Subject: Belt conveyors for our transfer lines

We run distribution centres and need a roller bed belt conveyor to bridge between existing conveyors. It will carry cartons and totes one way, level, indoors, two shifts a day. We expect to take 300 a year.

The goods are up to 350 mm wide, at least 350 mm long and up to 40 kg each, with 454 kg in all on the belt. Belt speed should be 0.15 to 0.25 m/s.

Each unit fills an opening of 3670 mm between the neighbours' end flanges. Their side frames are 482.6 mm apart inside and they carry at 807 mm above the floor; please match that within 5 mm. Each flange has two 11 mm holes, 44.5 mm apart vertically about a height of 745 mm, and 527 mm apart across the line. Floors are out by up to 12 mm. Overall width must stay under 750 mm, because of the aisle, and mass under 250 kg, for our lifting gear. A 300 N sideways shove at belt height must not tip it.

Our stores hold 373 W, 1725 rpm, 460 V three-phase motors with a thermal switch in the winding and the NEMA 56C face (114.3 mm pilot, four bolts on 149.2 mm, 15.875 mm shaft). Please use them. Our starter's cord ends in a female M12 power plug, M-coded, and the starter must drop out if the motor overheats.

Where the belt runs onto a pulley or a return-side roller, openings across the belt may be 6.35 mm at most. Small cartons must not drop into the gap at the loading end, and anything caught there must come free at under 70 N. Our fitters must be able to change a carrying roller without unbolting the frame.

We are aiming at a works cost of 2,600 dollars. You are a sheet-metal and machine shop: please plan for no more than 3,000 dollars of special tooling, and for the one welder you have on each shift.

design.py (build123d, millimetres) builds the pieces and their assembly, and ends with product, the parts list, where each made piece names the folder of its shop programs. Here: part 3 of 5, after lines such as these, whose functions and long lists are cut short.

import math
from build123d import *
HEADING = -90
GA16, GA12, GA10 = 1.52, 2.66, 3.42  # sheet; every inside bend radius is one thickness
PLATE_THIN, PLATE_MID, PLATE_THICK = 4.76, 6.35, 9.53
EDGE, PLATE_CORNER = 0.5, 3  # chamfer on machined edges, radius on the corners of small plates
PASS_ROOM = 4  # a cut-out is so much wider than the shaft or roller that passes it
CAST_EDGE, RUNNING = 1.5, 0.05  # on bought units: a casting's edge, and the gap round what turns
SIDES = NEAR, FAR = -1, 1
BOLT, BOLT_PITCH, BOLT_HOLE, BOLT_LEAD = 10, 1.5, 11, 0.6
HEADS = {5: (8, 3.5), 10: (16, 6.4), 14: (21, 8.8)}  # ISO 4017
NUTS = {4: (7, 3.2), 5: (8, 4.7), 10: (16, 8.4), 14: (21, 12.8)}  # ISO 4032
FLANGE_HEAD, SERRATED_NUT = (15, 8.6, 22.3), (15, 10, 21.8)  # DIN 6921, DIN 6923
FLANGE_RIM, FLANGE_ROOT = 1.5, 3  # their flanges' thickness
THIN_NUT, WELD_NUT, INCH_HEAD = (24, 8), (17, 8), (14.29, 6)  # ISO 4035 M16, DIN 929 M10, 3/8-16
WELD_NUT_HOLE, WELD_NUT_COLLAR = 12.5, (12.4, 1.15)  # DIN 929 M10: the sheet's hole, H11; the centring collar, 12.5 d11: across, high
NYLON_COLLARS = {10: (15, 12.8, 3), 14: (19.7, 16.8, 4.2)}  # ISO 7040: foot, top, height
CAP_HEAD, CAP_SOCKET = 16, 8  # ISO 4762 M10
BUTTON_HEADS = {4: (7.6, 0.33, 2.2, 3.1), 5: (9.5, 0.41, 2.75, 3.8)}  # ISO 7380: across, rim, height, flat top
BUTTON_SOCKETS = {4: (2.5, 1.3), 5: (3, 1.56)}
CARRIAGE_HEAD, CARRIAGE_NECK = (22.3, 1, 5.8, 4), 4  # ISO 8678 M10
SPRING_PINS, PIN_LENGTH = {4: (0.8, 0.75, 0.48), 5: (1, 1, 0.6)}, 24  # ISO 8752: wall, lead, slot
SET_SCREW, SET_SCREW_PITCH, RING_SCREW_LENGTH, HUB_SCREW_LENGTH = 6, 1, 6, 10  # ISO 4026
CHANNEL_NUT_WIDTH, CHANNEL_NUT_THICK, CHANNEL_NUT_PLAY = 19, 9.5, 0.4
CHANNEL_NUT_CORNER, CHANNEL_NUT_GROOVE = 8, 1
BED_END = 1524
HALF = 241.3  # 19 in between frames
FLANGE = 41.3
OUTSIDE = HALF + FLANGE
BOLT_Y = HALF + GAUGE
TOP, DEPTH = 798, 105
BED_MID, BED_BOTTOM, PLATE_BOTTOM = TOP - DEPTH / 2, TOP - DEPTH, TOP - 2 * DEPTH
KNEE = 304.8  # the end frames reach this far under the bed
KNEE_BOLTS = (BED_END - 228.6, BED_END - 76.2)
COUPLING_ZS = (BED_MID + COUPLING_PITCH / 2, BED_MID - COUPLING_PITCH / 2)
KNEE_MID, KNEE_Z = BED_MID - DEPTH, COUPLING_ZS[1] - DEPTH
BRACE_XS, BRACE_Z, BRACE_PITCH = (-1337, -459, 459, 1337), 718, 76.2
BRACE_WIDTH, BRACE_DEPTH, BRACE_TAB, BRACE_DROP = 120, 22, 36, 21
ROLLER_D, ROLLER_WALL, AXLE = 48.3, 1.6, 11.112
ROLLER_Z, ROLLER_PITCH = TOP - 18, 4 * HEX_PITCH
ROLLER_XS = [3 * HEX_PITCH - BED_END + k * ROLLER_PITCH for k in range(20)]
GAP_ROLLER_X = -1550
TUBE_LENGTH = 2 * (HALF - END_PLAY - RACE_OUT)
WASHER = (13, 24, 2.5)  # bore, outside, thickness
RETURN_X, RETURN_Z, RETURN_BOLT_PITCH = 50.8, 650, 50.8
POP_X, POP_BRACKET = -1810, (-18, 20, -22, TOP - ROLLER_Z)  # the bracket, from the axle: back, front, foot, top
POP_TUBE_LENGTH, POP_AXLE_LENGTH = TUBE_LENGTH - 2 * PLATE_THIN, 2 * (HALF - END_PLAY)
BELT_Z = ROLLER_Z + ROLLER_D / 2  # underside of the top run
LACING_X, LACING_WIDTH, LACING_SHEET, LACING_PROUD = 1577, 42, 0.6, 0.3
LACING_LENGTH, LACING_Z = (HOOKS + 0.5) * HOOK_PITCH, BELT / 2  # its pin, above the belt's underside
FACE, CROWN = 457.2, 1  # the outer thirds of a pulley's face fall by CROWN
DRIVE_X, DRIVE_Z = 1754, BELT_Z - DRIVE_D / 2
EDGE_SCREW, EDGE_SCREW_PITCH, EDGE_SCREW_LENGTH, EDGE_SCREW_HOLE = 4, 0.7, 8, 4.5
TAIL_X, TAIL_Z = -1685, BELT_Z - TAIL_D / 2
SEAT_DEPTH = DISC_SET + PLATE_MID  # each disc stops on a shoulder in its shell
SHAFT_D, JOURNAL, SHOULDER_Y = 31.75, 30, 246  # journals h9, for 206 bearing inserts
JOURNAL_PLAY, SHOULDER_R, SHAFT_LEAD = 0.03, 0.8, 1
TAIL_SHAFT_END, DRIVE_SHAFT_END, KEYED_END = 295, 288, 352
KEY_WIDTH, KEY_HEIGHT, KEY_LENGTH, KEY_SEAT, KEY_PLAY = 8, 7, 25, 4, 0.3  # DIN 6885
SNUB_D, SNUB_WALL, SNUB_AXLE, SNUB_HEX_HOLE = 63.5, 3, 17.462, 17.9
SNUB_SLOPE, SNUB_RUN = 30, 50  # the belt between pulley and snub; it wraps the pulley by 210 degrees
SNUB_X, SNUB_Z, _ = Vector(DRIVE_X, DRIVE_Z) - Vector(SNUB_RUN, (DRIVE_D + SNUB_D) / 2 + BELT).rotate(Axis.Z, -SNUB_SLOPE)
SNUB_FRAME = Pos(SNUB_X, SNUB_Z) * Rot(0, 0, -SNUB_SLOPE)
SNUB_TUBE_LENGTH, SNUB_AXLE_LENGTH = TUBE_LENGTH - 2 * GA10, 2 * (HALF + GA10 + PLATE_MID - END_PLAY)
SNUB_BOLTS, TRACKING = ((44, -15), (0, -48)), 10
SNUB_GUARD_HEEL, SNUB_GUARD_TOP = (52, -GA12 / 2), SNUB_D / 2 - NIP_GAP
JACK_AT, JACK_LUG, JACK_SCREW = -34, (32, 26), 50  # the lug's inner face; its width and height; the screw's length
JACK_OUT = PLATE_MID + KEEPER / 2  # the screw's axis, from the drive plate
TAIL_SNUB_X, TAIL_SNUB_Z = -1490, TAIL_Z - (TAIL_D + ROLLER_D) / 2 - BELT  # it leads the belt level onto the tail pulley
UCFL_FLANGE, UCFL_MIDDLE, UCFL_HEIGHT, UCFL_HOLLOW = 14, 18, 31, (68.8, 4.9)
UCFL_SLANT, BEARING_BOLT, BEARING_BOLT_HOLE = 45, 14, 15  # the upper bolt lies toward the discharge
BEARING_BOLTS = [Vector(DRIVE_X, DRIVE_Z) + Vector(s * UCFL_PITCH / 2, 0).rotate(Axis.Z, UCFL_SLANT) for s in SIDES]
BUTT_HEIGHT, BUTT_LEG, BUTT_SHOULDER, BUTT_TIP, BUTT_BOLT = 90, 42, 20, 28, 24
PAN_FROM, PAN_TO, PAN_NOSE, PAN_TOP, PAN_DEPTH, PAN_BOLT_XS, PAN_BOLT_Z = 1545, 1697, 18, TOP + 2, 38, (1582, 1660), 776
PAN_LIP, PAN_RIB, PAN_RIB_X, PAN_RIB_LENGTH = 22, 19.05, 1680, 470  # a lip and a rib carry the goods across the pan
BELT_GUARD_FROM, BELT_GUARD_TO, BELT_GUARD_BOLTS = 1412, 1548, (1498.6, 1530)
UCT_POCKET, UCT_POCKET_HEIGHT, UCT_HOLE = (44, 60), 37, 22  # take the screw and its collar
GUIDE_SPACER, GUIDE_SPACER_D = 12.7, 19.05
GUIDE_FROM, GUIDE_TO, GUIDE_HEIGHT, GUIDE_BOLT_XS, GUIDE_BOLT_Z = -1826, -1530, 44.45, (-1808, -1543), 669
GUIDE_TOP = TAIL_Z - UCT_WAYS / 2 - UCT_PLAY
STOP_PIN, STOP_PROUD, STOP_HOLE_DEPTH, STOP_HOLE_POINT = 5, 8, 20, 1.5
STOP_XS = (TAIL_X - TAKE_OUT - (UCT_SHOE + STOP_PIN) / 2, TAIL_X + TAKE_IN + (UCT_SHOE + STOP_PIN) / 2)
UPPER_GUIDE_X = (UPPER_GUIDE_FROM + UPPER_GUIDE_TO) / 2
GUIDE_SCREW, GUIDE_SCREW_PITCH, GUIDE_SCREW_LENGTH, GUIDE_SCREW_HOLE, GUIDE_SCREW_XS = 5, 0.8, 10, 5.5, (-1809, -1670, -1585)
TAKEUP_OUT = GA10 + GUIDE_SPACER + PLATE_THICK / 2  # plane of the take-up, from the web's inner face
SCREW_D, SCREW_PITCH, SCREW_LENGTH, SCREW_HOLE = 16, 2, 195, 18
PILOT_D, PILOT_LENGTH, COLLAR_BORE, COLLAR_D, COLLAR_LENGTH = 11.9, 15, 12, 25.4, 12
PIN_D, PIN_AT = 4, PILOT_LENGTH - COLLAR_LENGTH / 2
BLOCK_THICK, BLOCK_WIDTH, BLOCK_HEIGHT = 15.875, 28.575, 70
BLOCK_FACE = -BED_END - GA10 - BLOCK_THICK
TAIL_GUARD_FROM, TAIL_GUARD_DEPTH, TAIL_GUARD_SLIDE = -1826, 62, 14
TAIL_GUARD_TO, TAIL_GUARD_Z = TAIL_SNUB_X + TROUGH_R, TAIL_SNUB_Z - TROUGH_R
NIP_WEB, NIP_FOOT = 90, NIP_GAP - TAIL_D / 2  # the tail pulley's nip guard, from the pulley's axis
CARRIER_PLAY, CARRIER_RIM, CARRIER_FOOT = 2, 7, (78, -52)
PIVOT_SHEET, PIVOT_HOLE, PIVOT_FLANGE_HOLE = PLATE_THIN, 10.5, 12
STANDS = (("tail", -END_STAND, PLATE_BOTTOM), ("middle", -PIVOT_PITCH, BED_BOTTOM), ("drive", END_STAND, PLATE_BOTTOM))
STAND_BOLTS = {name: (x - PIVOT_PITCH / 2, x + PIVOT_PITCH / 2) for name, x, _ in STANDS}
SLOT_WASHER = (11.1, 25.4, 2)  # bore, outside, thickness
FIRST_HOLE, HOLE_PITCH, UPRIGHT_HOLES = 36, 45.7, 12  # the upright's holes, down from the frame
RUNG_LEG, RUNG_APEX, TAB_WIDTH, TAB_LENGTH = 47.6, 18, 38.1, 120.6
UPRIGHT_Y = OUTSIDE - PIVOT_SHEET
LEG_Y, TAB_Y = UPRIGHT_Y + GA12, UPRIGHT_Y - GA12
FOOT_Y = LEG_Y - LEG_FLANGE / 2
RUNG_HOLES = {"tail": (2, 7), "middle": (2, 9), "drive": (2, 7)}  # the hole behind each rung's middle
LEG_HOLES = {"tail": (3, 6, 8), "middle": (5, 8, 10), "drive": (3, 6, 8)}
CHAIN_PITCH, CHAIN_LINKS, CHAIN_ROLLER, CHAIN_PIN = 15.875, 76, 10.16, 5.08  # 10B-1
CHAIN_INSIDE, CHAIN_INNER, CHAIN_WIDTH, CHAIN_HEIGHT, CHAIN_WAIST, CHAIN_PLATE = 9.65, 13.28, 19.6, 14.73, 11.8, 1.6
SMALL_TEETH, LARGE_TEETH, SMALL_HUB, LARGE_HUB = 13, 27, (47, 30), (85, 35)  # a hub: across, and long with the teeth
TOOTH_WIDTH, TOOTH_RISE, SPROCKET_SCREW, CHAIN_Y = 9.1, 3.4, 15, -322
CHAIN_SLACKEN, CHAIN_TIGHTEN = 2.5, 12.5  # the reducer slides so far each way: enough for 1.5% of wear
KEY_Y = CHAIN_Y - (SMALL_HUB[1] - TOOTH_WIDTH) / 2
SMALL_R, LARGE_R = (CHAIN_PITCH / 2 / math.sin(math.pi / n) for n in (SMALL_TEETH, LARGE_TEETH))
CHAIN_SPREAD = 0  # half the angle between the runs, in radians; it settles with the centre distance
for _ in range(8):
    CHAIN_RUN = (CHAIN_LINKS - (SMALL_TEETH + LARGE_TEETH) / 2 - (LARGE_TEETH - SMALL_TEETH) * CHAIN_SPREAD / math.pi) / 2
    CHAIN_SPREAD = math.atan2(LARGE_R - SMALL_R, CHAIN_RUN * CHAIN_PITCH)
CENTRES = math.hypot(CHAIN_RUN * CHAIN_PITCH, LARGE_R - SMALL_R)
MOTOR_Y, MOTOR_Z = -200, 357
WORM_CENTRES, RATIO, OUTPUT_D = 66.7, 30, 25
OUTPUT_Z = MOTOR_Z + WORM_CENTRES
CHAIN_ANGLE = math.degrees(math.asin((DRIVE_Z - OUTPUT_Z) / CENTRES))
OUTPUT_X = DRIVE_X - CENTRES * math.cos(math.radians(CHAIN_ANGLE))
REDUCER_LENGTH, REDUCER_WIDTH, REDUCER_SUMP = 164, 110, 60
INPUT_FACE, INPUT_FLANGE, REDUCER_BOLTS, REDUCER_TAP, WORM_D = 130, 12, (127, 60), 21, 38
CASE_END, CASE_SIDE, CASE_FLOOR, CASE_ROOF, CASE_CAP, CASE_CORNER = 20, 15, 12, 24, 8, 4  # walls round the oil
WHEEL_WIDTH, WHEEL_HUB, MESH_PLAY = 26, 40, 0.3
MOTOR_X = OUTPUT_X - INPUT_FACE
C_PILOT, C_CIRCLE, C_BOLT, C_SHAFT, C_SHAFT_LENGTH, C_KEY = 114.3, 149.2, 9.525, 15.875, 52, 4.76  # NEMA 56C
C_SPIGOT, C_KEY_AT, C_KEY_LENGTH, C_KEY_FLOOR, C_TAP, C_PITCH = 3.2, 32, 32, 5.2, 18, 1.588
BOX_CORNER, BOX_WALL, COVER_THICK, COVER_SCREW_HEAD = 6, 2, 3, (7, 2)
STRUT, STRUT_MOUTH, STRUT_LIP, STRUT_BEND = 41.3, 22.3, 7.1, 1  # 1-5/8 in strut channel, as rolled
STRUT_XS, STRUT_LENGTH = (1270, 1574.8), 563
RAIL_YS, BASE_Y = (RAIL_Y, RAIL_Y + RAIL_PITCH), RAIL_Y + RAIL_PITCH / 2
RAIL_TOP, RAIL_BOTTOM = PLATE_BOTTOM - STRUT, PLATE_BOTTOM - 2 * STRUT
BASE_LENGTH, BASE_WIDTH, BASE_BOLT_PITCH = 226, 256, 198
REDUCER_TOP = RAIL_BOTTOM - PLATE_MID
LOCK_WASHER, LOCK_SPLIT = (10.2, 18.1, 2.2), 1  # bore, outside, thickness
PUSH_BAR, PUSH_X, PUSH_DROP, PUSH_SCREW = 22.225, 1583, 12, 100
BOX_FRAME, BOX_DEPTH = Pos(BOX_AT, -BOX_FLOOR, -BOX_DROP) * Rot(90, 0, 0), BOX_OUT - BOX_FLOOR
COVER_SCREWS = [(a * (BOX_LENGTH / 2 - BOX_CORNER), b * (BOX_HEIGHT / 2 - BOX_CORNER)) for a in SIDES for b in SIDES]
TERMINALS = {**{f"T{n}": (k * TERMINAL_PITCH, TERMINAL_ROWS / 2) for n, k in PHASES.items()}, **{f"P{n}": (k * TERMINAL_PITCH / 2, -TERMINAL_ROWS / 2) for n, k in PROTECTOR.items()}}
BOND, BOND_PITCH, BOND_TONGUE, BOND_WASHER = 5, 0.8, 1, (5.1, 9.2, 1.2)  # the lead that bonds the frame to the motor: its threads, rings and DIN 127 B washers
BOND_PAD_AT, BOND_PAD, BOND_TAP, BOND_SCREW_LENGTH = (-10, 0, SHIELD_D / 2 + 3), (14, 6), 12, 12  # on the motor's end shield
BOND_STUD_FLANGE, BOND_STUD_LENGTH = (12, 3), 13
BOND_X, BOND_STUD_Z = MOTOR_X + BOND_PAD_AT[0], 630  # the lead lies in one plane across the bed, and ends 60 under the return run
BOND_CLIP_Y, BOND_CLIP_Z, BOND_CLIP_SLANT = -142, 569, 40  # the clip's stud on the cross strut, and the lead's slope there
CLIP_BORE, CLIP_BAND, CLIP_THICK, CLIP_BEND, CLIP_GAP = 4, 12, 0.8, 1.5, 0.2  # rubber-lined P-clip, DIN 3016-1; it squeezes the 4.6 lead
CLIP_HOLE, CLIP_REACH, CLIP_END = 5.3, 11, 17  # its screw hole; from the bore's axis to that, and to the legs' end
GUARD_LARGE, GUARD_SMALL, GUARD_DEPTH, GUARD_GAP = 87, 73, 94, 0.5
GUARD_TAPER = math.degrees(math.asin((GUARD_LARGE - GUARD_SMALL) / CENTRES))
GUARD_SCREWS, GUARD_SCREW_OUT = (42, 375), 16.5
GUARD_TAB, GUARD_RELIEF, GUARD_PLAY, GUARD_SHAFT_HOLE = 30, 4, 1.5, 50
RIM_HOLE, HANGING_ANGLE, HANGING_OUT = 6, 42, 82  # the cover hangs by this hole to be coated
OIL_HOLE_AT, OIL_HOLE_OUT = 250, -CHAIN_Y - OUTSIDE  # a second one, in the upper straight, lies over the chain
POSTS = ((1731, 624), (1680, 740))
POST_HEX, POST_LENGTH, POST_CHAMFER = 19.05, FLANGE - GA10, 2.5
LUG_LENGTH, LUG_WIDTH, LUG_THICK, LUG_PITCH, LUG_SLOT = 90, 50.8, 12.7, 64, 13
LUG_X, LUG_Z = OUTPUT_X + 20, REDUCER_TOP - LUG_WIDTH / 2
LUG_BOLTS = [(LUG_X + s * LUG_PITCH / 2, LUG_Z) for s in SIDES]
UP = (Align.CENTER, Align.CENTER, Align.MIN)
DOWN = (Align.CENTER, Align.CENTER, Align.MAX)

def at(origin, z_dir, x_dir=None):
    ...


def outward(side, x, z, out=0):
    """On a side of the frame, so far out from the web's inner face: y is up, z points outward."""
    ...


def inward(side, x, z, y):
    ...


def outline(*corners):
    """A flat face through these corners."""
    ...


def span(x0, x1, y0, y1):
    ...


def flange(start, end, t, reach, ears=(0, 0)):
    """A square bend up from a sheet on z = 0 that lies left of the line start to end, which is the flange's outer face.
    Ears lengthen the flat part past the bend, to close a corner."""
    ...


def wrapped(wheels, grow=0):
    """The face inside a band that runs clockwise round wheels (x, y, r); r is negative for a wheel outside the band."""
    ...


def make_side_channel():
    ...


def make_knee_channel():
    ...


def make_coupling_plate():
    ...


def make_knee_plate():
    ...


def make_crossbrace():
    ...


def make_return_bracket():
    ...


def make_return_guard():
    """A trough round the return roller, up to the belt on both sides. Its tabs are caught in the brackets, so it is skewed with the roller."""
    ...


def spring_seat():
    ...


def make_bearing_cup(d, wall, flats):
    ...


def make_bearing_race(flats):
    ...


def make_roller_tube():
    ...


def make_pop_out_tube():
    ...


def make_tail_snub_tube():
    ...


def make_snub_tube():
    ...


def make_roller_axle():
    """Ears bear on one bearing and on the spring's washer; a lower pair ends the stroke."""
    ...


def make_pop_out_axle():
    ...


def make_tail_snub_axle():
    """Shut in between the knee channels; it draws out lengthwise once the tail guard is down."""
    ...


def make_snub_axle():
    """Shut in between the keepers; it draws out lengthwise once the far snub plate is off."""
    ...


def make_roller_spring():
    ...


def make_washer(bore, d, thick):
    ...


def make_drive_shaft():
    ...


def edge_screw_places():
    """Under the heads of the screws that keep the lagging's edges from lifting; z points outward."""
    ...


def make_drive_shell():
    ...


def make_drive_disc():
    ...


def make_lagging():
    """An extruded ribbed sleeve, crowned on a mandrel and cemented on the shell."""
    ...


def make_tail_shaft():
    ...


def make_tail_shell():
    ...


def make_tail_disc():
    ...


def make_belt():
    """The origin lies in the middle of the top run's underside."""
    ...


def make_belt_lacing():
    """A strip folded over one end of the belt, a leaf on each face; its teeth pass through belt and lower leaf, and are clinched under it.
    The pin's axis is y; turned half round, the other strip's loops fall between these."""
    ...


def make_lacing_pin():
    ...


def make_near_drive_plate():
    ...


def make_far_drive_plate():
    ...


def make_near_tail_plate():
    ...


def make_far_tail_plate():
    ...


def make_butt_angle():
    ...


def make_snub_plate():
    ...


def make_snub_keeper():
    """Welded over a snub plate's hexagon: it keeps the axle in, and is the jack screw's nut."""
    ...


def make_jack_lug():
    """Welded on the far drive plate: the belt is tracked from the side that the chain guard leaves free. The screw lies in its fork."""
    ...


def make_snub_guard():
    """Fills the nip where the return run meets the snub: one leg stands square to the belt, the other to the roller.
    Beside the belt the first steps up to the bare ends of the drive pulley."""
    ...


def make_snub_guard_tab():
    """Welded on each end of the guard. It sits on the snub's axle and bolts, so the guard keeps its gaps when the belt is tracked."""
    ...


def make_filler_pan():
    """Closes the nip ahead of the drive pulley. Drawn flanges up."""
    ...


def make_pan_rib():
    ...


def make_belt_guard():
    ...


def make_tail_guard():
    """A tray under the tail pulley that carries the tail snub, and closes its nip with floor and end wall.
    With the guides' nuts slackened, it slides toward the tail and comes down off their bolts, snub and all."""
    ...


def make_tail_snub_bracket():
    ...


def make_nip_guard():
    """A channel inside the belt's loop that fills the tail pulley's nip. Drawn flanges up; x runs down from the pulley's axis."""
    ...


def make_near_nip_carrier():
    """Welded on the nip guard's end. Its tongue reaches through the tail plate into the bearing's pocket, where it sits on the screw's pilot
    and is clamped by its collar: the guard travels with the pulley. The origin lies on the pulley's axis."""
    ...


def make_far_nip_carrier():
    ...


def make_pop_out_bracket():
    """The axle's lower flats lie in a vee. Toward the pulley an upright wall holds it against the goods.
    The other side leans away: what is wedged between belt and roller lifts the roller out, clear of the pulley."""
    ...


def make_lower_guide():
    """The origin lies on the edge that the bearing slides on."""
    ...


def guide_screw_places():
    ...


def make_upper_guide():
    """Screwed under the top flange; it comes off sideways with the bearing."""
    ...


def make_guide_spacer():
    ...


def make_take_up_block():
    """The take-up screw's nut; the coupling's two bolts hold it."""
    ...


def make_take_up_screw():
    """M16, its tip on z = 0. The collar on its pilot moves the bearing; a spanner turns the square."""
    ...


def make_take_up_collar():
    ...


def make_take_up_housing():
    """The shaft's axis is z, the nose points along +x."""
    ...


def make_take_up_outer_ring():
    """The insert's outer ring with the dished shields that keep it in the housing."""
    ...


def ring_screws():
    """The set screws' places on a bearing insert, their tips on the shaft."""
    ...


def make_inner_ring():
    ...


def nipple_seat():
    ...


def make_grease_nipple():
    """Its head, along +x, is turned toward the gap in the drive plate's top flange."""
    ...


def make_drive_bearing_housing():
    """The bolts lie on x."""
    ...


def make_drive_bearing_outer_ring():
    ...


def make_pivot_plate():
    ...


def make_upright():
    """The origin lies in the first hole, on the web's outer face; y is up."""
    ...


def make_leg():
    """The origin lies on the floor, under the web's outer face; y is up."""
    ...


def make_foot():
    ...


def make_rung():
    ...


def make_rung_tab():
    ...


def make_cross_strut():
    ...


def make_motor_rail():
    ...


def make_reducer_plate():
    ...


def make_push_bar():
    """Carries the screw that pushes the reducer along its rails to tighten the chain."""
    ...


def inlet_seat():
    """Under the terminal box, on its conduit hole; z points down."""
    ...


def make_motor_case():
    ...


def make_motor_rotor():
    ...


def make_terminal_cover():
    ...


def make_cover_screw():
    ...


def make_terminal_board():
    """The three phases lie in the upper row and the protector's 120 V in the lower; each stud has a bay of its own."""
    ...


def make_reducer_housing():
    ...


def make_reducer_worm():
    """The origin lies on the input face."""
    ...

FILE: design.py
def make_reducer_output():
    """Shaft and bronze wheel."""
    with BuildPart() as output:
        with Locations(at((0, REDUCER_WIDTH / 2 - 1, 0), (0, -1, 0))):
            Cylinder(OUTPUT_D / 2, REDUCER_WIDTH / 2 - 1 + KEYED_END + MOTOR_Y, align=UP)
        chamfer(output.edges().filter_by(GeomType.CIRCLE), SHAFT_LEAD)
        Cylinder(WHEEL_HUB / 2, REDUCER_WIDTH - 2 * CASE_SIDE - 4 * RUNNING, rotation=(90, 0, 0))
        Cylinder(WORM_CENTRES - WORM_D / 2 - MESH_PLAY, WHEEL_WIDTH, rotation=(90, 0, 0))
        with BuildSketch(Plane.XY.offset(OUTPUT_D / 2)):
            with Locations((0, KEY_Y - MOTOR_Y)):
                SlotOverall(KEY_LENGTH, KEY_WIDTH, rotation=90)
        extrude(amount=-KEY_SEAT, mode=Mode.SUBTRACT)
    return output.part


# ---- Chain and guard: the small sprocket turns about the origin, the large one about x = CENTRES
def chain_pins():
    """Clockwise from where the chain leaves the small sprocket."""
    spread, large = math.degrees(CHAIN_SPREAD), Vector(CENTRES, 0)
    wrap = LARGE_TEETH * (0.5 + spread / 180)
    pins = []
    for s in range(CHAIN_LINKS):
        if s < CHAIN_RUN:
            pins.append(Vector(s * CHAIN_PITCH, SMALL_R).rotate(Axis.Z, spread))
        elif s < CHAIN_RUN + wrap:
            pins.append(large + Vector(0, LARGE_R).rotate(Axis.Z, spread - (s - CHAIN_RUN) * 360 / LARGE_TEETH))
        elif s < 2 * CHAIN_RUN + wrap:
            pins.append(large + Vector((CHAIN_RUN + wrap - s) * CHAIN_PITCH, -LARGE_R).rotate(Axis.Z, -spread))
        else:
            pins.append(Vector(0, -SMALL_R).rotate(Axis.Z, -spread - (s - 2 * CHAIN_RUN - wrap) * 360 / SMALL_TEETH))
    return pins


def make_chain():
    with BuildSketch() as plate:
        SlotCenterToCenter(CHAIN_PITCH, CHAIN_HEIGHT)
        with GridLocations(0, CHAIN_WAIST + CHAIN_PITCH, 1, 2):
            Circle(CHAIN_PITCH / 2, mode=Mode.SUBTRACT)
    with BuildPart() as inner:
        extrude(plate.sketch, CHAIN_INNER / 2, both=True)
        Box(3 * CHAIN_PITCH, 2 * CHAIN_HEIGHT, CHAIN_INSIDE, mode=Mode.SUBTRACT)
        with GridLocations(CHAIN_PITCH, 0, 2, 1):
            Cylinder(CHAIN_ROLLER / 2, CHAIN_INSIDE)
            Cylinder(CHAIN_PIN / 2 + RUNNING, CHAIN_WIDTH, mode=Mode.SUBTRACT)
    with BuildPart() as outer:
        extrude(plate.sketch, CHAIN_INNER / 2 + RUNNING + CHAIN_PLATE, both=True)
        Box(3 * CHAIN_PITCH, 2 * CHAIN_HEIGHT, CHAIN_INNER + 2 * RUNNING, mode=Mode.SUBTRACT)
        with GridLocations(CHAIN_PITCH, 0, 2, 1):
            Cylinder(CHAIN_PIN / 2, CHAIN_WIDTH)
    pins, links = chain_pins(), (inner.solid(), outer.solid())
    places = [Location((p + q) / 2, (0, 0, math.degrees(math.atan2(q.Y - p.Y, q.X - p.X)))) for p, q in zip(pins, pins[1:] + pins[:1])]
    return Part(Compound([links[k % 2].moved(place) for k, place in enumerate(places)]).wrapped)


def sprocket_screws(bore):
    """The set screws' places: one on the key, one on the shaft."""
    head = bore / 2 + HUB_SCREW_LENGTH
    return [at((head + KEY_HEIGHT - KEY_SEAT, 0, SPROCKET_SCREW), (1, 0, 0)), at((0, head, SPROCKET_SCREW), (0, 1, 0))]


def hub_mouths(hub):
    """Where the set screws' holes leave a hub."""
    return [at((x * hub[0] / 2, y * hub[0] / 2, SPROCKET_SCREW), (x, y, 0)) for x, y in ((1, 0), (0, 1))]

def sprocket(teeth, pitch_r, bore, hub, first_gap):
    """The teeth, to ISO 606, are centred on z = 0; the keyway points along +x."""
    seat, flank, half_seat = 0.505 * CHAIN_ROLLER, 0.12 * CHAIN_ROLLER * (teeth + 2), math.radians(70 - 45 / teeth)
    tips, narrow, t = pitch_r + TOOTH_RISE, 0.13 * CHAIN_PITCH, TOOTH_WIDTH / 2
    way = Vector(-math.cos(half_seat), math.sin(half_seat))
    end, centre = Vector(pitch_r, 0) + way * seat, Vector(pitch_r, 0) + way * (seat + flank)
    turn = math.atan2(centre.Y, centre.X) - math.acos((centre.length**2 + (tips + 0.3) ** 2 - flank**2) / (2 * centre.length * (tips + 0.3)))
    tip = Vector(math.cos(turn), math.sin(turn)) * (tips + 0.3)
    with BuildSketch() as gap:
        with BuildLine():
            ThreePointArc(end, (pitch_r - seat, 0), (end.X, -end.Y))
            RadiusArc((end.X, -end.Y), (tip.X, -tip.Y), flank)
            Polyline((tip.X, -tip.Y), (tips + 2, -tip.Y), (tips + 2, tip.Y), tip)
            RadiusArc(tip, end, flank)
        make_face()
    with BuildPart() as wheel:
        with BuildSketch(Plane.XZ):
            root = tips - CHAIN_PITCH / 2
            add(outline((bore / 2, -t), (root, -t), (tips, narrow - t), (tips, t - narrow), (root, t), (hub[0] / 2, t), (hub[0] / 2, hub[1] - t), (bore / 2, hub[1] - t)))
        revolve(axis=Axis.Z)
        with BuildSketch():
            with PolarLocations(0, teeth, first_gap):
                add(gap.sketch)
        extrude(amount=t, both=True, mode=Mode.SUBTRACT)
        extrude(span(0, bore / 2 + KEY_HEIGHT - KEY_SEAT + KEY_PLAY, -KEY_WIDTH / 2, KEY_WIDTH / 2), hub[1], both=True, mode=Mode.SUBTRACT)
        with Locations(*hub_mouths(hub)):
            Cylinder(SET_SCREW / 2, hub[0] / 2, align=DOWN, mode=Mode.SUBTRACT)
    return wheel.part


def make_small_sprocket():
    return sprocket(SMALL_TEETH, SMALL_R, OUTPUT_D, SMALL_HUB, CHAIN_ANGLE + math.degrees(CHAIN_SPREAD))


def make_large_sprocket():
    return sprocket(LARGE_TEETH, LARGE_R, JOURNAL, LARGE_HUB, CHAIN_ANGLE + math.degrees(CHAIN_SPREAD) + CHAIN_RUN % 1 * 360 / LARGE_TEETH)


def guard_outline(grow=0):
    return wrapped([(0, 0, GUARD_SMALL), (CENTRES, 0, GUARD_LARGE)], grow)


def guard_stations():
    """Where the cover's screws meet the inside of its rim, on z = 0; y points outward."""
    return [Rot(0, 0, s * GUARD_TAPER) * Pos(x, s * (GUARD_SMALL - GA16)) * Rot(0, 0, 90 - s * 90) for s in SIDES for x in GUARD_SCREWS]


def guard_screw_places():
    return [station * at((0, GA16, GUARD_SCREW_OUT), (0, 1, 0)) for station in guard_stations()]


def make_guard_back():
    """Two posts hold its upper end, and the lug its lower one."""
    def on_guard(places, shift=0):
        return [Vector(x + shift - OUTPUT_X, z - OUTPUT_Z).rotate(Axis.Z, -CHAIN_ANGLE) for x, z in places]

    with BuildPart() as back:
        with BuildSketch():
            add(guard_outline(-GA16 - GUARD_PLAY))
            with Locations(*guard_stations()):
                Rectangle(GUARD_TAB, 4 * GA10, mode=Mode.SUBTRACT)
                with GridLocations(GUARD_TAB + GUARD_RELIEF, 0, 2, 1):
                    SlotCenterToCenter(5 * GA10, GUARD_RELIEF, rotation=90, mode=Mode.SUBTRACT)  # reliefs beside the tabs
            for places, width in (([(OUTPUT_X, OUTPUT_Z)], OUTPUT_D + PASS_ROOM), (LUG_BOLTS, LUG_SLOT)):  # for what slides with the reducer
                with Locations(*on_guard(places, (CHAIN_SLACKEN - CHAIN_TIGHTEN) / 2)):
                    SlotCenterToCenter(CHAIN_SLACKEN + CHAIN_TIGHTEN, width, rotation=-CHAIN_ANGLE, mode=Mode.SUBTRACT)
            with Locations((CENTRES, 0)):
                Circle(GUARD_SHAFT_HOLE / 2, mode=Mode.SUBTRACT)
            with Locations(*on_guard(POSTS)):
                Circle(BOLT_HOLE / 2, mode=Mode.SUBTRACT)
        extrude(amount=GA10, dir=(0, 0, 1))
        with Locations(*guard_stations()):
            add(flange((GUARD_TAB / 2, 0), (-GUARD_TAB / 2, 0), GA10, GUARD_TAB))
        with Locations(*guard_screw_places()):
            Cylinder(WELD_NUT_HOLE / 2, 4 * GA10, mode=Mode.SUBTRACT)  # for DIN 929 M10 weld nuts; drilled after bending
    return back.part


def make_guard_rim():
    with BuildPart() as rim:
        with BuildSketch(Plane.XY.offset(GUARD_GAP)):
            add(guard_outline())
            add(guard_outline(-GA16), mode=Mode.SUBTRACT)
        extrude(amount=GUARD_DEPTH - GUARD_GAP, dir=(0, 0, 1))
        with Locations(*guard_screw_places()):
            Cylinder(BOLT_HOLE / 2, 4 * GA12, mode=Mode.SUBTRACT)
        with Locations(Pos(CENTRES, 0, HANGING_OUT) * Rot(0, 0, HANGING_ANGLE - CHAIN_ANGLE) * at((GUARD_LARGE, 0, 0), (1, 0, 0)),
                       Rot(0, 0, GUARD_TAPER) * at((OIL_HOLE_AT, GUARD_SMALL, OIL_HOLE_OUT), (0, 1, 0))):
            Cylinder(RIM_HOLE / 2, 4 * GA16, mode=Mode.SUBTRACT)
    return rim.part


def make_guard_face():
    with BuildPart() as face:
        extrude(guard_outline(), GA16, dir=(0, 0, 1))
    return face.part


def make_guard_post():
    with BuildPart() as post:
        Cylinder(POST_HEX / 2 + POST_CHAMFER - EDGE, POST_LENGTH, align=UP)
        chamfer(post.edges().filter_by(GeomType.CIRCLE), POST_CHAMFER)
        with BuildSketch():
            RegularPolygon(POST_HEX / 2, 6, major_radius=False)
        extrude(amount=POST_LENGTH, mode=Mode.INTERSECT)
        Hole(BOLT / 2)
    return post.part


def make_guard_lug():
    """Welded under the edge of the reducer's plate."""
    with BuildPart() as lug:
        Box(LUG_LENGTH, LUG_WIDTH, LUG_THICK, align=DOWN)
        with GridLocations(LUG_PITCH, 0, 2, 1):
            Hole(BOLT / 2)
    return lug.part


# ---- Fasteners
def hexagon(flats, height, flange_d=0):
    with BuildPart() as head:
        with BuildSketch():
            RegularPolygon(flats / 2, 6, major_radius=False)
        extrude(amount=height)
        Cone(0.475 * flats + 1.732 * height, 0.475 * flats, height, align=UP, mode=Mode.INTERSECT)
        if flange_d:
            with BuildSketch(Plane.XZ):
                add(outline((0, 0), (flange_d / 2, 0), (flange_d / 2, FLANGE_RIM), (0.48 * flats, FLANGE_ROOT), (0, FLANGE_ROOT)))
            revolve(axis=Axis.Z)
    return head.part


def make_bolt(length, d=BOLT, head=None):
    with BuildPart() as bolt:
        Cylinder(d / 2, length, align=DOWN)
        chamfer(bolt.edges().sort_by(Axis.Z)[0], BOLT_LEAD)
        add(hexagon(*(head or HEADS[d])))
    return bolt.part


def dome(d, rim, height, flat):
    with BuildPart() as head:
        with BuildSketch(Plane.XZ):
            with BuildLine():
                Polyline((d / 2, rim), (d / 2, 0), (0, 0), (0, height), (flat / 2, height))
                RadiusArc((flat / 2, height), (d / 2, rim), 0.55 * d)
            make_face()
        revolve(axis=Axis.Z)
    return head.part


def make_carriage_bolt(length):
    """Its square neck holds it, so that one spanner, outside the frame, works the nut."""
    with BuildPart() as bolt:
        Cylinder(BOLT / 2, length, align=DOWN)
        chamfer(bolt.edges().sort_by(Axis.Z)[0], BOLT_LEAD)
        Box(BOLT, BOLT, CARRIAGE_NECK, align=DOWN)
        add(dome(*CARRIAGE_HEAD))
    return bolt.part


def make_button_screw(d, length):
    key, depth = BUTTON_SOCKETS[d]
    with BuildPart() as screw:
        Cylinder(d / 2, length, align=DOWN)
        chamfer(screw.edges().sort_by(Axis.Z)[0], EDGE)
        add(dome(*BUTTON_HEADS[d]))
        with BuildSketch(Plane.XY.offset(BUTTON_HEADS[d][2])):
            RegularPolygon(key / 2, 6, major_radius=False)
        extrude(amount=-depth, mode=Mode.SUBTRACT)
    return screw.part


def make_spring_pin(d):
    wall, lead, slot = SPRING_PINS[d]
    with BuildPart() as pin:
        Cylinder(d / 2, PIN_LENGTH, align=DOWN)
        chamfer(pin.edges().filter_by(GeomType.CIRCLE), lead, wall / 2)
        Cylinder(d / 2 - wall, PIN_LENGTH, align=DOWN, mode=Mode.SUBTRACT)
        with Locations((0, -d / 2)):
            Box(slot, d, PIN_LENGTH, align=DOWN, mode=Mode.SUBTRACT)
    return pin.part


def make_nut(d, body=None):
    with BuildPart() as nut:
        add(hexagon(*(body or NUTS[d])))
        Hole(d / 2)
    return nut.part


def make_weld_nut():
    """As welded: its three projections have melted down, and its collar centres it in the sheet."""
    with BuildPart() as nut:
        add(hexagon(*WELD_NUT))
        Cylinder(WELD_NUT_COLLAR[0] / 2, WELD_NUT_COLLAR[1], align=DOWN)
        Hole(BOLT / 2)
    return nut.part


def make_lock_nut(d):
    foot, top, height = NYLON_COLLARS[d]
    with BuildPart() as nut:
        add(hexagon(*NUTS[d]))
        with Locations((0, 0, NUTS[d][1])):
            Cone(foot / 2, top / 2, height, align=UP)
        Hole(d / 2)
    return nut.part


def make_cap_screw(length):
    with BuildPart() as screw:
        Cylinder(BOLT / 2, length, align=DOWN)
        Cylinder(CAP_HEAD / 2, BOLT, align=UP)
        with BuildSketch(Plane.XY.offset(BOLT)):
            RegularPolygon(CAP_SOCKET / 2, 6, major_radius=False)
        extrude(amount=-BOLT / 2, mode=Mode.SUBTRACT)
    return screw.part


def make_set_screw(length):
    with BuildPart() as screw:
        Cylinder(SET_SCREW / 2, length, align=DOWN)
        chamfer(screw.edges().sort_by(Axis.Z)[0], BOLT_LEAD)
        with BuildSketch():
            RegularPolygon(SET_SCREW / 4, 6, major_radius=False)
        extrude(amount=-SET_SCREW / 2, mode=Mode.SUBTRACT)
    return screw.part


def make_lock_washer(bore, d, thick):
    with BuildPart() as washer:
        add(make_washer(bore, d, thick))
        extrude(span(0, d, -LOCK_SPLIT / 2, LOCK_SPLIT / 2), thick, mode=Mode.SUBTRACT)
    return washer.part


def make_channel_nut():
    """Its two round corners let it turn across the strut; the square ones then stop on the walls, and its grooves take the lips."""
    with BuildPart() as nut:
        with BuildSketch() as blank:
            Rectangle(CHANNEL_NUT_WIDTH, STRUT - 2 * GA12 - CHANNEL_NUT_PLAY)
            fillet(blank.vertices().filter_by(lambda corner: corner.X * corner.Y < 0), CHANNEL_NUT_CORNER)
            Circle(BOLT / 2, mode=Mode.SUBTRACT)
        extrude(amount=CHANNEL_NUT_THICK)
        with GridLocations(0, STRUT_MOUTH + GA12, 1, 2):
            Box(CHANNEL_NUT_WIDTH, GA12 + CHANNEL_NUT_PLAY, CHANNEL_NUT_GROOVE, align=UP, mode=Mode.SUBTRACT)
    return nut.part


def make_motor_key():
    with BuildPart() as key:
        Box(C_KEY_LENGTH, C_KEY, C_KEY, align=UP)
    return key.part


def make_sprocket_key():
    """DIN 6885 form A."""
    with BuildPart() as key:
        with BuildSketch():
            SlotOverall(KEY_LENGTH, KEY_WIDTH)
        extrude(amount=KEY_HEIGHT)
        chamfer(key.faces().filter_by(Axis.Z).edges(), 0.3)
    return key.part


# ---- Places. Lists run near side first, and tail, middle, drive.
def site(*point):
    """A point or a direction of the bed's frame, as the conveyor stands."""
    return Vector([round(v, 6) for v in Vector(*point).rotate(Axis.Z, HEADING)])


def across(x, z, y=0):
    """On an axis across the bed: z points to the near side, x is up."""
    return at((x, y, z), (0, -1, 0), (0, 0, 1))


def ends(place, length):
    return [place * Pos(0, 0, length / 2), place * Rot(180, 0, 0) * Pos(0, 0, length / 2)]


def in_flange(side, x, z):
    """Across a channel: x points outward, y is up."""
    return at((x, side * BOLT_Y, z), (side, 0, 0), (0, side, 0))


def at_snub(y):
    """The drive snub's own frame, so far across the bed."""
    return at((0, y, 0), (0, -1, 0)) * SNUB_FRAME


def hole_z(top, k):
    return top - FIRST_HOLE - k * HOLE_PITCH


def under(x, y, z):
    return at((x, y, z), (0, 0, -1))


if __name__ == "__main__":
    carrying = [across(x, ROLLER_Z) for x in (*ROLLER_XS, GAP_ROLLER_X)]
    tail_snub, returning, pop_out, snub = across(TAIL_SNUB_X, TAIL_SNUB_Z), across(RETURN_X, RETURN_Z), across(POP_X, ROLLER_Z), across(SNUB_X, SNUB_Z)
    sprung = [*carrying, returning]
    roller_ends = [end for place in sprung for end in ends(place, TUBE_LENGTH)] + ends(tail_snub, POP_TUBE_LENGTH) + ends(pop_out, POP_TUBE_LENGTH)
    snub_holes = [(SNUB_FRAME * Pos(*hole)).position for hole in SNUB_BOLTS]
    jack = at_snub(HALF + GA10 + JACK_OUT) * at((JACK_AT, 0, 0), (-1, 0, 0))
    drive, tail = across(DRIVE_X, DRIVE_Z), across(TAIL_X, TAIL_Z)
    edge_screws = [drive * place for place in edge_screw_places()]
    drive_rings = [outward(s, DRIVE_X, DRIVE_Z, GA10 + UCFL_MIDDLE) for s in SIDES]
    drive_housings = [outward(s, DRIVE_X, DRIVE_Z, GA10) * Rot(0, 0, -s * UCFL_SLANT) for s in SIDES]
    nipples = [housing * nipple_seat() * Rot(0, 0, turn) for housing, turn in zip(drive_housings, (0, 180))]
    tail_rings = [outward(s, TAIL_X, TAIL_Z, TAKEUP_OUT) for s in SIDES]
    takeup_ys = [s * (HALF + TAKEUP_OUT) for s in SIDES]
    collars = [at((TAIL_X + UCT_POCKET[0] + GA10, y, TAIL_Z), (1, 0, 0)) for y in takeup_ys]
    screw_tips = [collar * Pos(0, 0, COLLAR_LENGTH - PILOT_LENGTH) for collar in collars]
    upper_guides = [Pos(UPPER_GUIDE_X, y, TOP - GA10) for y in takeup_ys]
    motor, reducer = Pos(MOTOR_X, MOTOR_Y, MOTOR_Z), Pos(OUTPUT_X, MOTOR_Y, OUTPUT_Z)
    box, inlet = motor * BOX_FRAME, motor * inlet_seat()
    studs = {name: box * Pos(*place) for name, place in TERMINALS.items()}
    bond_studs = [inward(NEAR, BOND_X, BOND_STUD_Z, HALF), at((STRUT_XS[0] + STRUT / 2, BOND_CLIP_Y, BOND_CLIP_Z), (1, 0, 0), (0, 0, 1))]
    bond_seats = [motor * Pos(BOND_PAD_AT), bond_studs[0] * Pos(0, 0, BOND_STUD_FLANGE[1])]
    bond_clip = bond_studs[1] * Rot(0, 0, -BOND_CLIP_SLANT) * Pos(-CLIP_REACH, 0, BOND_STUD_FLANGE[1])
    bond_washers = [*[seat * Pos(0, 0, BOND_TONGUE) for seat in bond_seats], bond_clip * Pos(CLIP_REACH, 0, 2 * CLIP_THICK + CLIP_GAP)]
    c_holes = [(a * C_CIRCLE / 8**0.5, b * C_CIRCLE / 8**0.5) for a in SIDES for b in SIDES]
    reducer_holes = [(a * REDUCER_BOLTS[0] / 2, b * REDUCER_BOLTS[1] / 2) for a in SIDES for b in SIDES]
    small, large = across(OUTPUT_X, OUTPUT_Z, CHAIN_Y), across(DRIVE_X, DRIVE_Z, CHAIN_Y)
    chain = at((OUTPUT_X, CHAIN_Y, OUTPUT_Z), (0, -1, 0)) * Rot(0, 0, CHAIN_ANGLE)
    guard = at((OUTPUT_X, -OUTSIDE, OUTPUT_Z), (0, -1, 0)) * Rot(0, 0, CHAIN_ANGLE)
    guard_screws = [guard * place for place in guard_screw_places()]
    post_seats = [inward(NEAR, x, z, HALF) for x, z in POSTS] + [outward(NEAR, x, z, FLANGE + GA10) for x, z in POSTS]
    lug_seats = [outward(NEAR, x, z, FLANGE + GA10 + SLOT_WASHER[2]) for x, z in LUG_BOLTS]
    bearing_screws = [ring * place for ring in drive_rings + tail_rings for place in ring_screws()]
    hub_screws = [hub * place for hub, bore in ((small, OUTPUT_D), (large, JOURNAL)) for place in sprocket_screws(bore)]
    crossings = [(x, y) for x in STRUT_XS for y in RAIL_YS]
    base_holes = [(OUTPUT_X + s * BASE_BOLT_PITCH / 2, y) for s in SIDES for y in RAIL_YS]
    base_seats = [under(x, y, REDUCER_TOP) for x, y in base_holes]
    reducer_seats = [Pos(OUTPUT_X + x, MOTOR_Y + y, RAIL_BOTTOM) for x, y in reducer_holes]
    push_holes = [(PUSH_X, y) for y in RAIL_YS]
    rungs = [(x, hole_z(top, k), 180 * (name == "drive")) for name, x, top in STANDS for k in RUNG_HOLES[name]]

    def on_tab(name, k):
        return PLATE_THIN * any(abs(k - middle) == 1 for middle in RUNG_HOLES[name])

    # Each bolt that takes a nut: where its head bears, and what it grips.
    leg_grip, pivot_grip = (t + GA12 + SLOT_WASHER[2] for t in (GA12, PIVOT_SHEET))
    bolted = {
        "Crossbrace": [(outward(s, x + e * BRACE_PITCH / 2, BRACE_Z, GA12), 2 * GA12) for s in SIDES for x in BRACE_XS for e in SIDES],
        "Return": [(Pos(RETURN_X + e * RETURN_BOLT_PITCH / 2, s * BOLT_Y, BED_BOTTOM + GA12), 2 * GA12) for s in SIDES for e in SIDES],
        "Knee": [(Pos(-x, s * BOLT_Y, BED_BOTTOM + GA12), 2 * GA12) for s in SIDES for x in KNEE_BOLTS],
        "Knee end": [(at((PLATE_THIN - BED_END, s * BOLT_Y, KNEE_Z), (1, 0, 0)), PLATE_THIN + GA10) for s in SIDES],
        "Guide": [(inward(s, x, GUIDE_BOLT_Z, HALF - GA16), GA16 + GA10 + GUIDE_SPACER + PLATE_THICK) for s in SIDES for x in GUIDE_BOLT_XS],
        "Shelf": [(Pos(x, s * BOLT_Y, BED_BOTTOM + GA12), GA12 + GA10) for s in SIDES for x in KNEE_BOLTS],
        "Coupling": [(at((BED_END - PLATE_THIN, s * BOLT_Y, z), (-1, 0, 0)), PLATE_THIN + GA10) for s in SIDES for z in COUPLING_ZS],
        "Butt": [(inward(s, BED_END + BUTT_BOLT, BED_MID, HALF), 2 * GA10) for s in SIDES],
        "Bearing": [(inward(s, hole.X, hole.Y, HALF), GA10 + UCFL_FLANGE) for s in SIDES for hole in BEARING_BOLTS],
        "Snub": [(inward(s, hole.X, hole.Y, HALF - GA10) * Rot(0, 0, -s * SNUB_SLOPE), 2 * GA10 + PLATE_MID) for s in SIDES for hole in snub_holes],
        "Pan": [(outward(s, x, PAN_BOLT_Z, GA10), GA10 + GA12) for s in SIDES for x in PAN_BOLT_XS],
        "Belt guard": [(Pos(x, s * BOLT_Y, PLATE_BOTTOM + GA10), GA10 + GA16) for s in SIDES for x in BELT_GUARD_BOLTS],
        "Stand": [(Pos(x, s * BOLT_Y, top + t), t + PIVOT_SHEET) for (name, _, top), t in zip(STANDS, (GA10, GA12, GA10)) for s in SIDES for x in STAND_BOLTS[name]],
        "Tilt": [(outward(s, x, hole_z(top, 0), FLANGE + SLOT_WASHER[2]), pivot_grip) for _, x, top in STANDS for s in SIDES],
        "Pivot": [(outward(s, x, hole_z(top, 1), FLANGE + SLOT_WASHER[2]), pivot_grip + PLATE_THIN) for _, x, top in STANDS for s in SIDES],
        "Rung": [(outward(s, STANDS[1][1], hole_z(BED_BOTTOM, 3), UPRIGHT_Y - HALF), GA12 + PLATE_THIN) for s in SIDES],
        "Leg": [(inward(s, x, hole_z(top, k), TAB_Y - on_tab(name, k)), leg_grip + on_tab(name, k)) for name, x, top in STANDS for s in SIDES for k in LEG_HOLES[name]],
    }

    bolt_20, bolt_25, bolt_30, bolt_40 = make_bolt(20), make_bolt(25), make_bolt(30), make_bolt(40)
    flange_bolt, flange_nut = make_bolt(25, head=FLANGE_HEAD), make_nut(BOLT, SERRATED_NUT)
    plain_nut, slot_washer, lock_washer = make_nut(BOLT), make_washer(*SLOT_WASHER), make_lock_washer(*LOCK_WASHER)
    cap_screw, channel_nut, inner_ring = make_cap_screw(25), make_channel_nut(), make_inner_ring()

    def copies(piece, places):
        return [place * piece for place in places]

    def on_lock_washers(piece, seats):
        return [seat * Pos(0, 0, LOCK_WASHER[2]) * piece for seat in seats]

    def on_studs(piece, height):
        return [stud * Pos(0, 0, height) * piece for stud in studs.values()]

    def bolts(name, piece):
        return [place * piece for place, _ in bolted[name]]

    def nuts(name, piece=flange_nut):
        return [place * Pos(0, 0, -grip) * Rot(180, 0, 0) * piece for place, grip in bolted[name]]

    assembly = Compound(children=[
        *copies(make_side_channel(), [outward(s, 0, BED_MID) for s in SIDES]),  # Side channel
        *copies(make_knee_channel(), [outward(s, KNEE / 2 - BED_END, KNEE_MID) for s in SIDES]),  # Knee channel
        *copies(make_coupling_plate(), [in_flange(s, e * (BED_END - PLATE_THIN / 2), BED_MID) for s in SIDES for e in SIDES]),  # Coupling plate
        *copies(make_knee_plate(), [in_flange(s, PLATE_THIN / 2 - BED_END, KNEE_MID) for s in SIDES]),  # Knee plate
        *copies(make_crossbrace(), [under(x, 0, BRACE_Z + BRACE_DROP) for x in BRACE_XS]),  # Crossbrace
        *copies(make_return_bracket(), [outward(s, RETURN_X, BED_BOTTOM) for s in SIDES]),  # Return bracket
        Pos(RETURN_X, 0, RETURN_Z) * make_return_guard(),  # Return guard-1
        *copies(make_roller_tube(), sprung),  # Roller tube
        tail_snub * make_tail_snub_tube(),  # Tail snub tube-1
        pop_out * make_pop_out_tube(),  # Pop out tube-1
        *copies(make_roller_axle(), sprung),  # Roller axle
        tail_snub * make_tail_snub_axle(),  # Tail snub axle-1
        pop_out * make_pop_out_axle(),  # Pop out axle-1
        *copies(make_bearing_cup(ROLLER_D, ROLLER_WALL, AXLE), roller_ends),  # Roller bearing cup
        *copies(make_bearing_race(AXLE), roller_ends),  # Roller bearing race
        *copies(make_roller_spring(), [place * Pos(0, 0, spring_seat()) for place in sprung]),  # Roller spring
        *copies(make_washer(*WASHER), [place * Pos(0, 0, spring_seat() - WASHER[2]) for place in sprung]),  # Roller washer
        snub * make_snub_tube(),  # Snub tube-1
        snub * make_snub_axle(),  # Snub axle-1
        *copies(make_bearing_cup(SNUB_D, SNUB_WALL, SNUB_AXLE), ends(snub, SNUB_TUBE_LENGTH)),  # Snub bearing cup
        *copies(make_bearing_race(SNUB_AXLE), ends(snub, SNUB_TUBE_LENGTH)),  # Snub bearing race
        Pos(0, 0, BELT_Z) * make_belt(),  # Belt-1
        *copies(make_belt_lacing(), [Pos(LACING_X, 0, BELT_Z + LACING_Z) * Rot(0, 0, turn) for turn in (0, 180)]),  # Belt lacing
        across(LACING_X, BELT_Z + LACING_Z) * make_lacing_pin(),  # Lacing pin-1
        outward(NEAR, -BED_END, BED_BOTTOM) * make_near_tail_plate(),  # Near tail plate-1
        outward(FAR, -BED_END, BED_BOTTOM) * make_far_tail_plate(),  # Far tail plate-1
        *copies(make_pop_out_bracket(), [at((POP_X, s * (HALF - PLATE_THIN / 2), ROLLER_Z), (0, -1, 0)) for s in SIDES]),  # Pop out bracket
        *copies(make_upper_guide(), upper_guides),  # Upper guide
        *copies(make_button_screw(GUIDE_SCREW, GUIDE_SCREW_LENGTH), [guide * place * Pos(0, 0, GA10) for guide in upper_guides for place in guide_screw_places()]),  # Guide screw
        *copies(make_lower_guide(), [at((GUIDE_FROM, y, GUIDE_TOP), (0, -1, 0)) for y in takeup_ys]),  # Lower guide
        *copies(make_spring_pin(STOP_PIN), [Pos(x, y, GUIDE_TOP + STOP_PROUD) * Rot(0, 0, 90 * e) for y in takeup_ys for x, e in zip(STOP_XS, SIDES)]),  # Stop pin
        *copies(make_guide_spacer(), [outward(s, x, GUIDE_BOLT_Z, GA10) for s in SIDES for x in GUIDE_BOLT_XS]),  # Guide spacer

        *copies(make_take_up_housing(), [at((TAIL_X, y, TAIL_Z), (0, -1, 0)) for y in takeup_ys]),  # Take up housing
        *copies(make_take_up_outer_ring(), tail_rings),  # Take up outer ring
        *copies(inner_ring, tail_rings),  # Take up inner ring
        *copies(make_take_up_block(), [in_flange(s, BLOCK_FACE + BLOCK_THICK / 2, BED_MID) for s in SIDES]),  # Take up block
        *copies(make_take_up_screw(), screw_tips),  # Take up screw
        *copies(make_take_up_collar(), collars),  # Take up collar
        *copies(make_spring_pin(PIN_D), [tip * at((PIN_LENGTH / 2, 0, PIN_AT), (1, 0, 0)) for tip in screw_tips]),  # Collar pin
        *copies(make_nut(SCREW_D, THIN_NUT), [at((BLOCK_FACE, y, TAIL_Z), (-1, 0, 0), (0, 0, 1)) for y in takeup_ys]),  # Jam nut
        *copies(bolt_20, [at((PLATE_THIN - BED_END, s * BOLT_Y, z), (1, 0, 0)) for s in SIDES for z in COUPLING_ZS]),  # Block bolt
        Pos(TAIL_GUARD_FROM, 0, TAIL_GUARD_Z) * make_tail_guard(),  # Tail guard-1
        *copies(make_tail_snub_bracket(), [inward(s, TAIL_SNUB_X, TAIL_SNUB_Z, HALF - GA16) for s in SIDES]),  # Tail snub bracket
        at((TAIL_X + NIP_WEB, 0, TAIL_Z), (-1, 0, 0), (0, 0, -1)) * make_nip_guard(),  # Nip guard-1
        outward(NEAR, TAIL_X, TAIL_Z, -CARRIER_PLAY - GA10) * make_near_nip_carrier(),  # Near nip carrier-1
        outward(FAR, TAIL_X, TAIL_Z, -CARRIER_PLAY - GA10) * make_far_nip_carrier(),  # Far nip carrier-1
        tail * make_tail_shaft(),  # Tail shaft-1
        tail * make_tail_shell(),  # Tail shell-1
        *copies(make_tail_disc(), ends(tail, FACE - 2 * SEAT_DEPTH)),  # Tail disc
        outward(NEAR, BED_END, BED_BOTTOM) * make_near_drive_plate(),  # Near drive plate-1
        outward(FAR, BED_END, BED_BOTTOM) * make_far_drive_plate(),  # Far drive plate-1
        *copies(make_butt_angle(), [at((BED_END, s * (HALF + GA10), BED_MID), (0, s, 0)) for s in SIDES]),  # Butt angle
        *copies(make_snub_plate(), [at_snub(s * (HALF + GA10 + PLATE_MID / 2)) for s in SIDES]),  # Snub plate
        *copies(make_snub_keeper(), [at_snub(s * (HALF + GA10 + JACK_OUT)) for s in SIDES]),  # Snub keeper
        jack * make_jack_lug(),  # Jack lug-1
        jack * Pos(0, 0, PLATE_MID) * make_bolt(JACK_SCREW),  # Jack screw-1
        jack * Rot(180, 0, 0) * plain_nut,  # Jack nut-1
        at_snub(0) * at((*SNUB_GUARD_HEEL, 0), (-1, 0, 0)) * make_snub_guard(),  # Snub guard-1
        *copies(make_snub_guard_tab(), [at_snub(s * (HALF - GA10 / 2)) for s in SIDES]),  # Snub guard tab
        under((PAN_FROM + PAN_TO) / 2, 0, PAN_TOP) * make_filler_pan(),  # Filler pan-1
        Pos(PAN_RIB_X, 0, PAN_TOP - GA12 - PAN_RIB / 2) * make_pan_rib(),  # Pan rib-1
        Pos(BELT_GUARD_FROM, 0, PLATE_BOTTOM - GA16) * make_belt_guard(),  # Belt guard-1
        *copies(make_drive_bearing_housing(), drive_housings),  # Drive bearing housing
        *copies(make_grease_nipple(), nipples),  # Grease nipple
        *copies(make_drive_bearing_outer_ring(), drive_rings),  # Drive bearing outer ring
        *copies(inner_ring, drive_rings),  # Drive bearing inner ring
        *copies(make_set_screw(RING_SCREW_LENGTH), bearing_screws),  # Bearing set screw
        drive * make_drive_shaft(),  # Drive shaft-1
        drive * make_drive_shell(),  # Drive shell-1
        *copies(make_drive_disc(), ends(drive, FACE - 2 * SEAT_DEPTH)),  # Drive disc
        drive * make_lagging(),  # Lagging-1
        *copies(make_button_screw(EDGE_SCREW, EDGE_SCREW_LENGTH), edge_screws),  # Lagging screw
        *copies(make_pivot_plate(), [inward(s, x, top, OUTSIDE) for _, x, top in STANDS for s in SIDES]),  # Pivot plate
        *copies(make_upright(), [inward(s, x, hole_z(top, 0), UPRIGHT_Y) for _, x, top in STANDS for s in SIDES]),  # Upright
        *copies(make_leg(), [inward(s, x, 0, LEG_Y) for _, x, _ in STANDS for s in SIDES]),  # Leg
        *copies(make_foot(), [Pos(x, s * FOOT_Y, 0) for _, x, _ in STANDS for s in SIDES]),  # Foot
        *copies(make_rung(), [Pos(x, 0, z) * Rot(0, 0, turn) * Pos(-RUNG_APEX, 0, 0) * Rot(0, 45, 0) for x, z, turn in rungs]),  # Rung
        *copies(make_rung_tab(), [inward(s, x, z, TAB_Y) for x, z, _ in rungs for s in SIDES]),  # Rung tab
        *copies(make_cross_strut(), [Pos(x, 0, PLATE_BOTTOM) * Rot(0, 0, 90) for x in STRUT_XS]),  # Cross strut
        *copies(make_motor_rail(), [Pos(sum(STRUT_XS) / 2, y, RAIL_TOP) for y in RAIL_YS]),  # Motor rail
        *copies(cap_screw, [under(x, s * BOLT_Y, PLATE_BOTTOM - GA12) for s in SIDES for x in STRUT_XS]),  # Strut screw
        *copies(flange_nut, [Pos(x, s * BOLT_Y, PLATE_BOTTOM + GA10) for s in SIDES for x in STRUT_XS]),  # Strut nut
        *copies(cap_screw, [under(x, y, RAIL_TOP - GA12) for x, y in crossings]),  # Rail screw
        *copies(channel_nut, [Pos(x, y, RAIL_TOP + STRUT_LIP - CHANNEL_NUT_GROOVE) * Rot(0, 0, 90) for x, y in crossings]),  # Rail nut
        *copies(channel_nut, [Pos(x, y, RAIL_BOTTOM + STRUT_LIP - CHANNEL_NUT_GROOVE) for x, y in base_holes + push_holes]),  # Channel nut
        Pos(OUTPUT_X, BASE_Y, REDUCER_TOP) * make_reducer_plate(),  # Reducer plate-1
        outward(NEAR, LUG_X, LUG_Z, FLANGE) * make_guard_lug(),  # Guard lug-1
        *copies(lock_washer, base_seats),  # Base lock washer
        *on_lock_washers(bolt_25, base_seats),  # Base bolt
        *copies(lock_washer, reducer_seats),  # Reducer lock washer
        *on_lock_washers(bolt_25, reducer_seats),  # Reducer bolt
        Pos(PUSH_X, BASE_Y, RAIL_BOTTOM) * make_push_bar(),  # Push bar-1
        *copies(bolt_40, [under(x, y, RAIL_BOTTOM - PUSH_BAR) for x, y in push_holes]),  # Push bar bolt
        at((OUTPUT_X + REDUCER_LENGTH / 2 + PUSH_SCREW, MOTOR_Y, RAIL_BOTTOM - PUSH_DROP), (1, 0, 0)) * make_bolt(PUSH_SCREW),  # Push screw-1
        at((PUSH_X + PUSH_BAR / 2, MOTOR_Y, RAIL_BOTTOM - PUSH_DROP), (1, 0, 0)) * plain_nut,  # Push screw nut-1
        reducer * make_reducer_housing(),  # Reducer housing-1
        reducer * make_reducer_output(),  # Reducer output-1
        motor * make_reducer_worm(),  # Reducer worm-1
        motor * make_motor_case(),  # Motor case-1
        motor * make_motor_rotor(),  # Motor rotor-1
        box * Pos(0, 0, BOX_DEPTH) * make_terminal_cover(),  # Terminal cover-1
        *copies(make_cover_screw(), [box * Pos(x, y, BOX_DEPTH + COVER_THICK) for x, y in COVER_SCREWS]),  # Cover screw
        box * make_terminal_board(),  # Terminal board-1
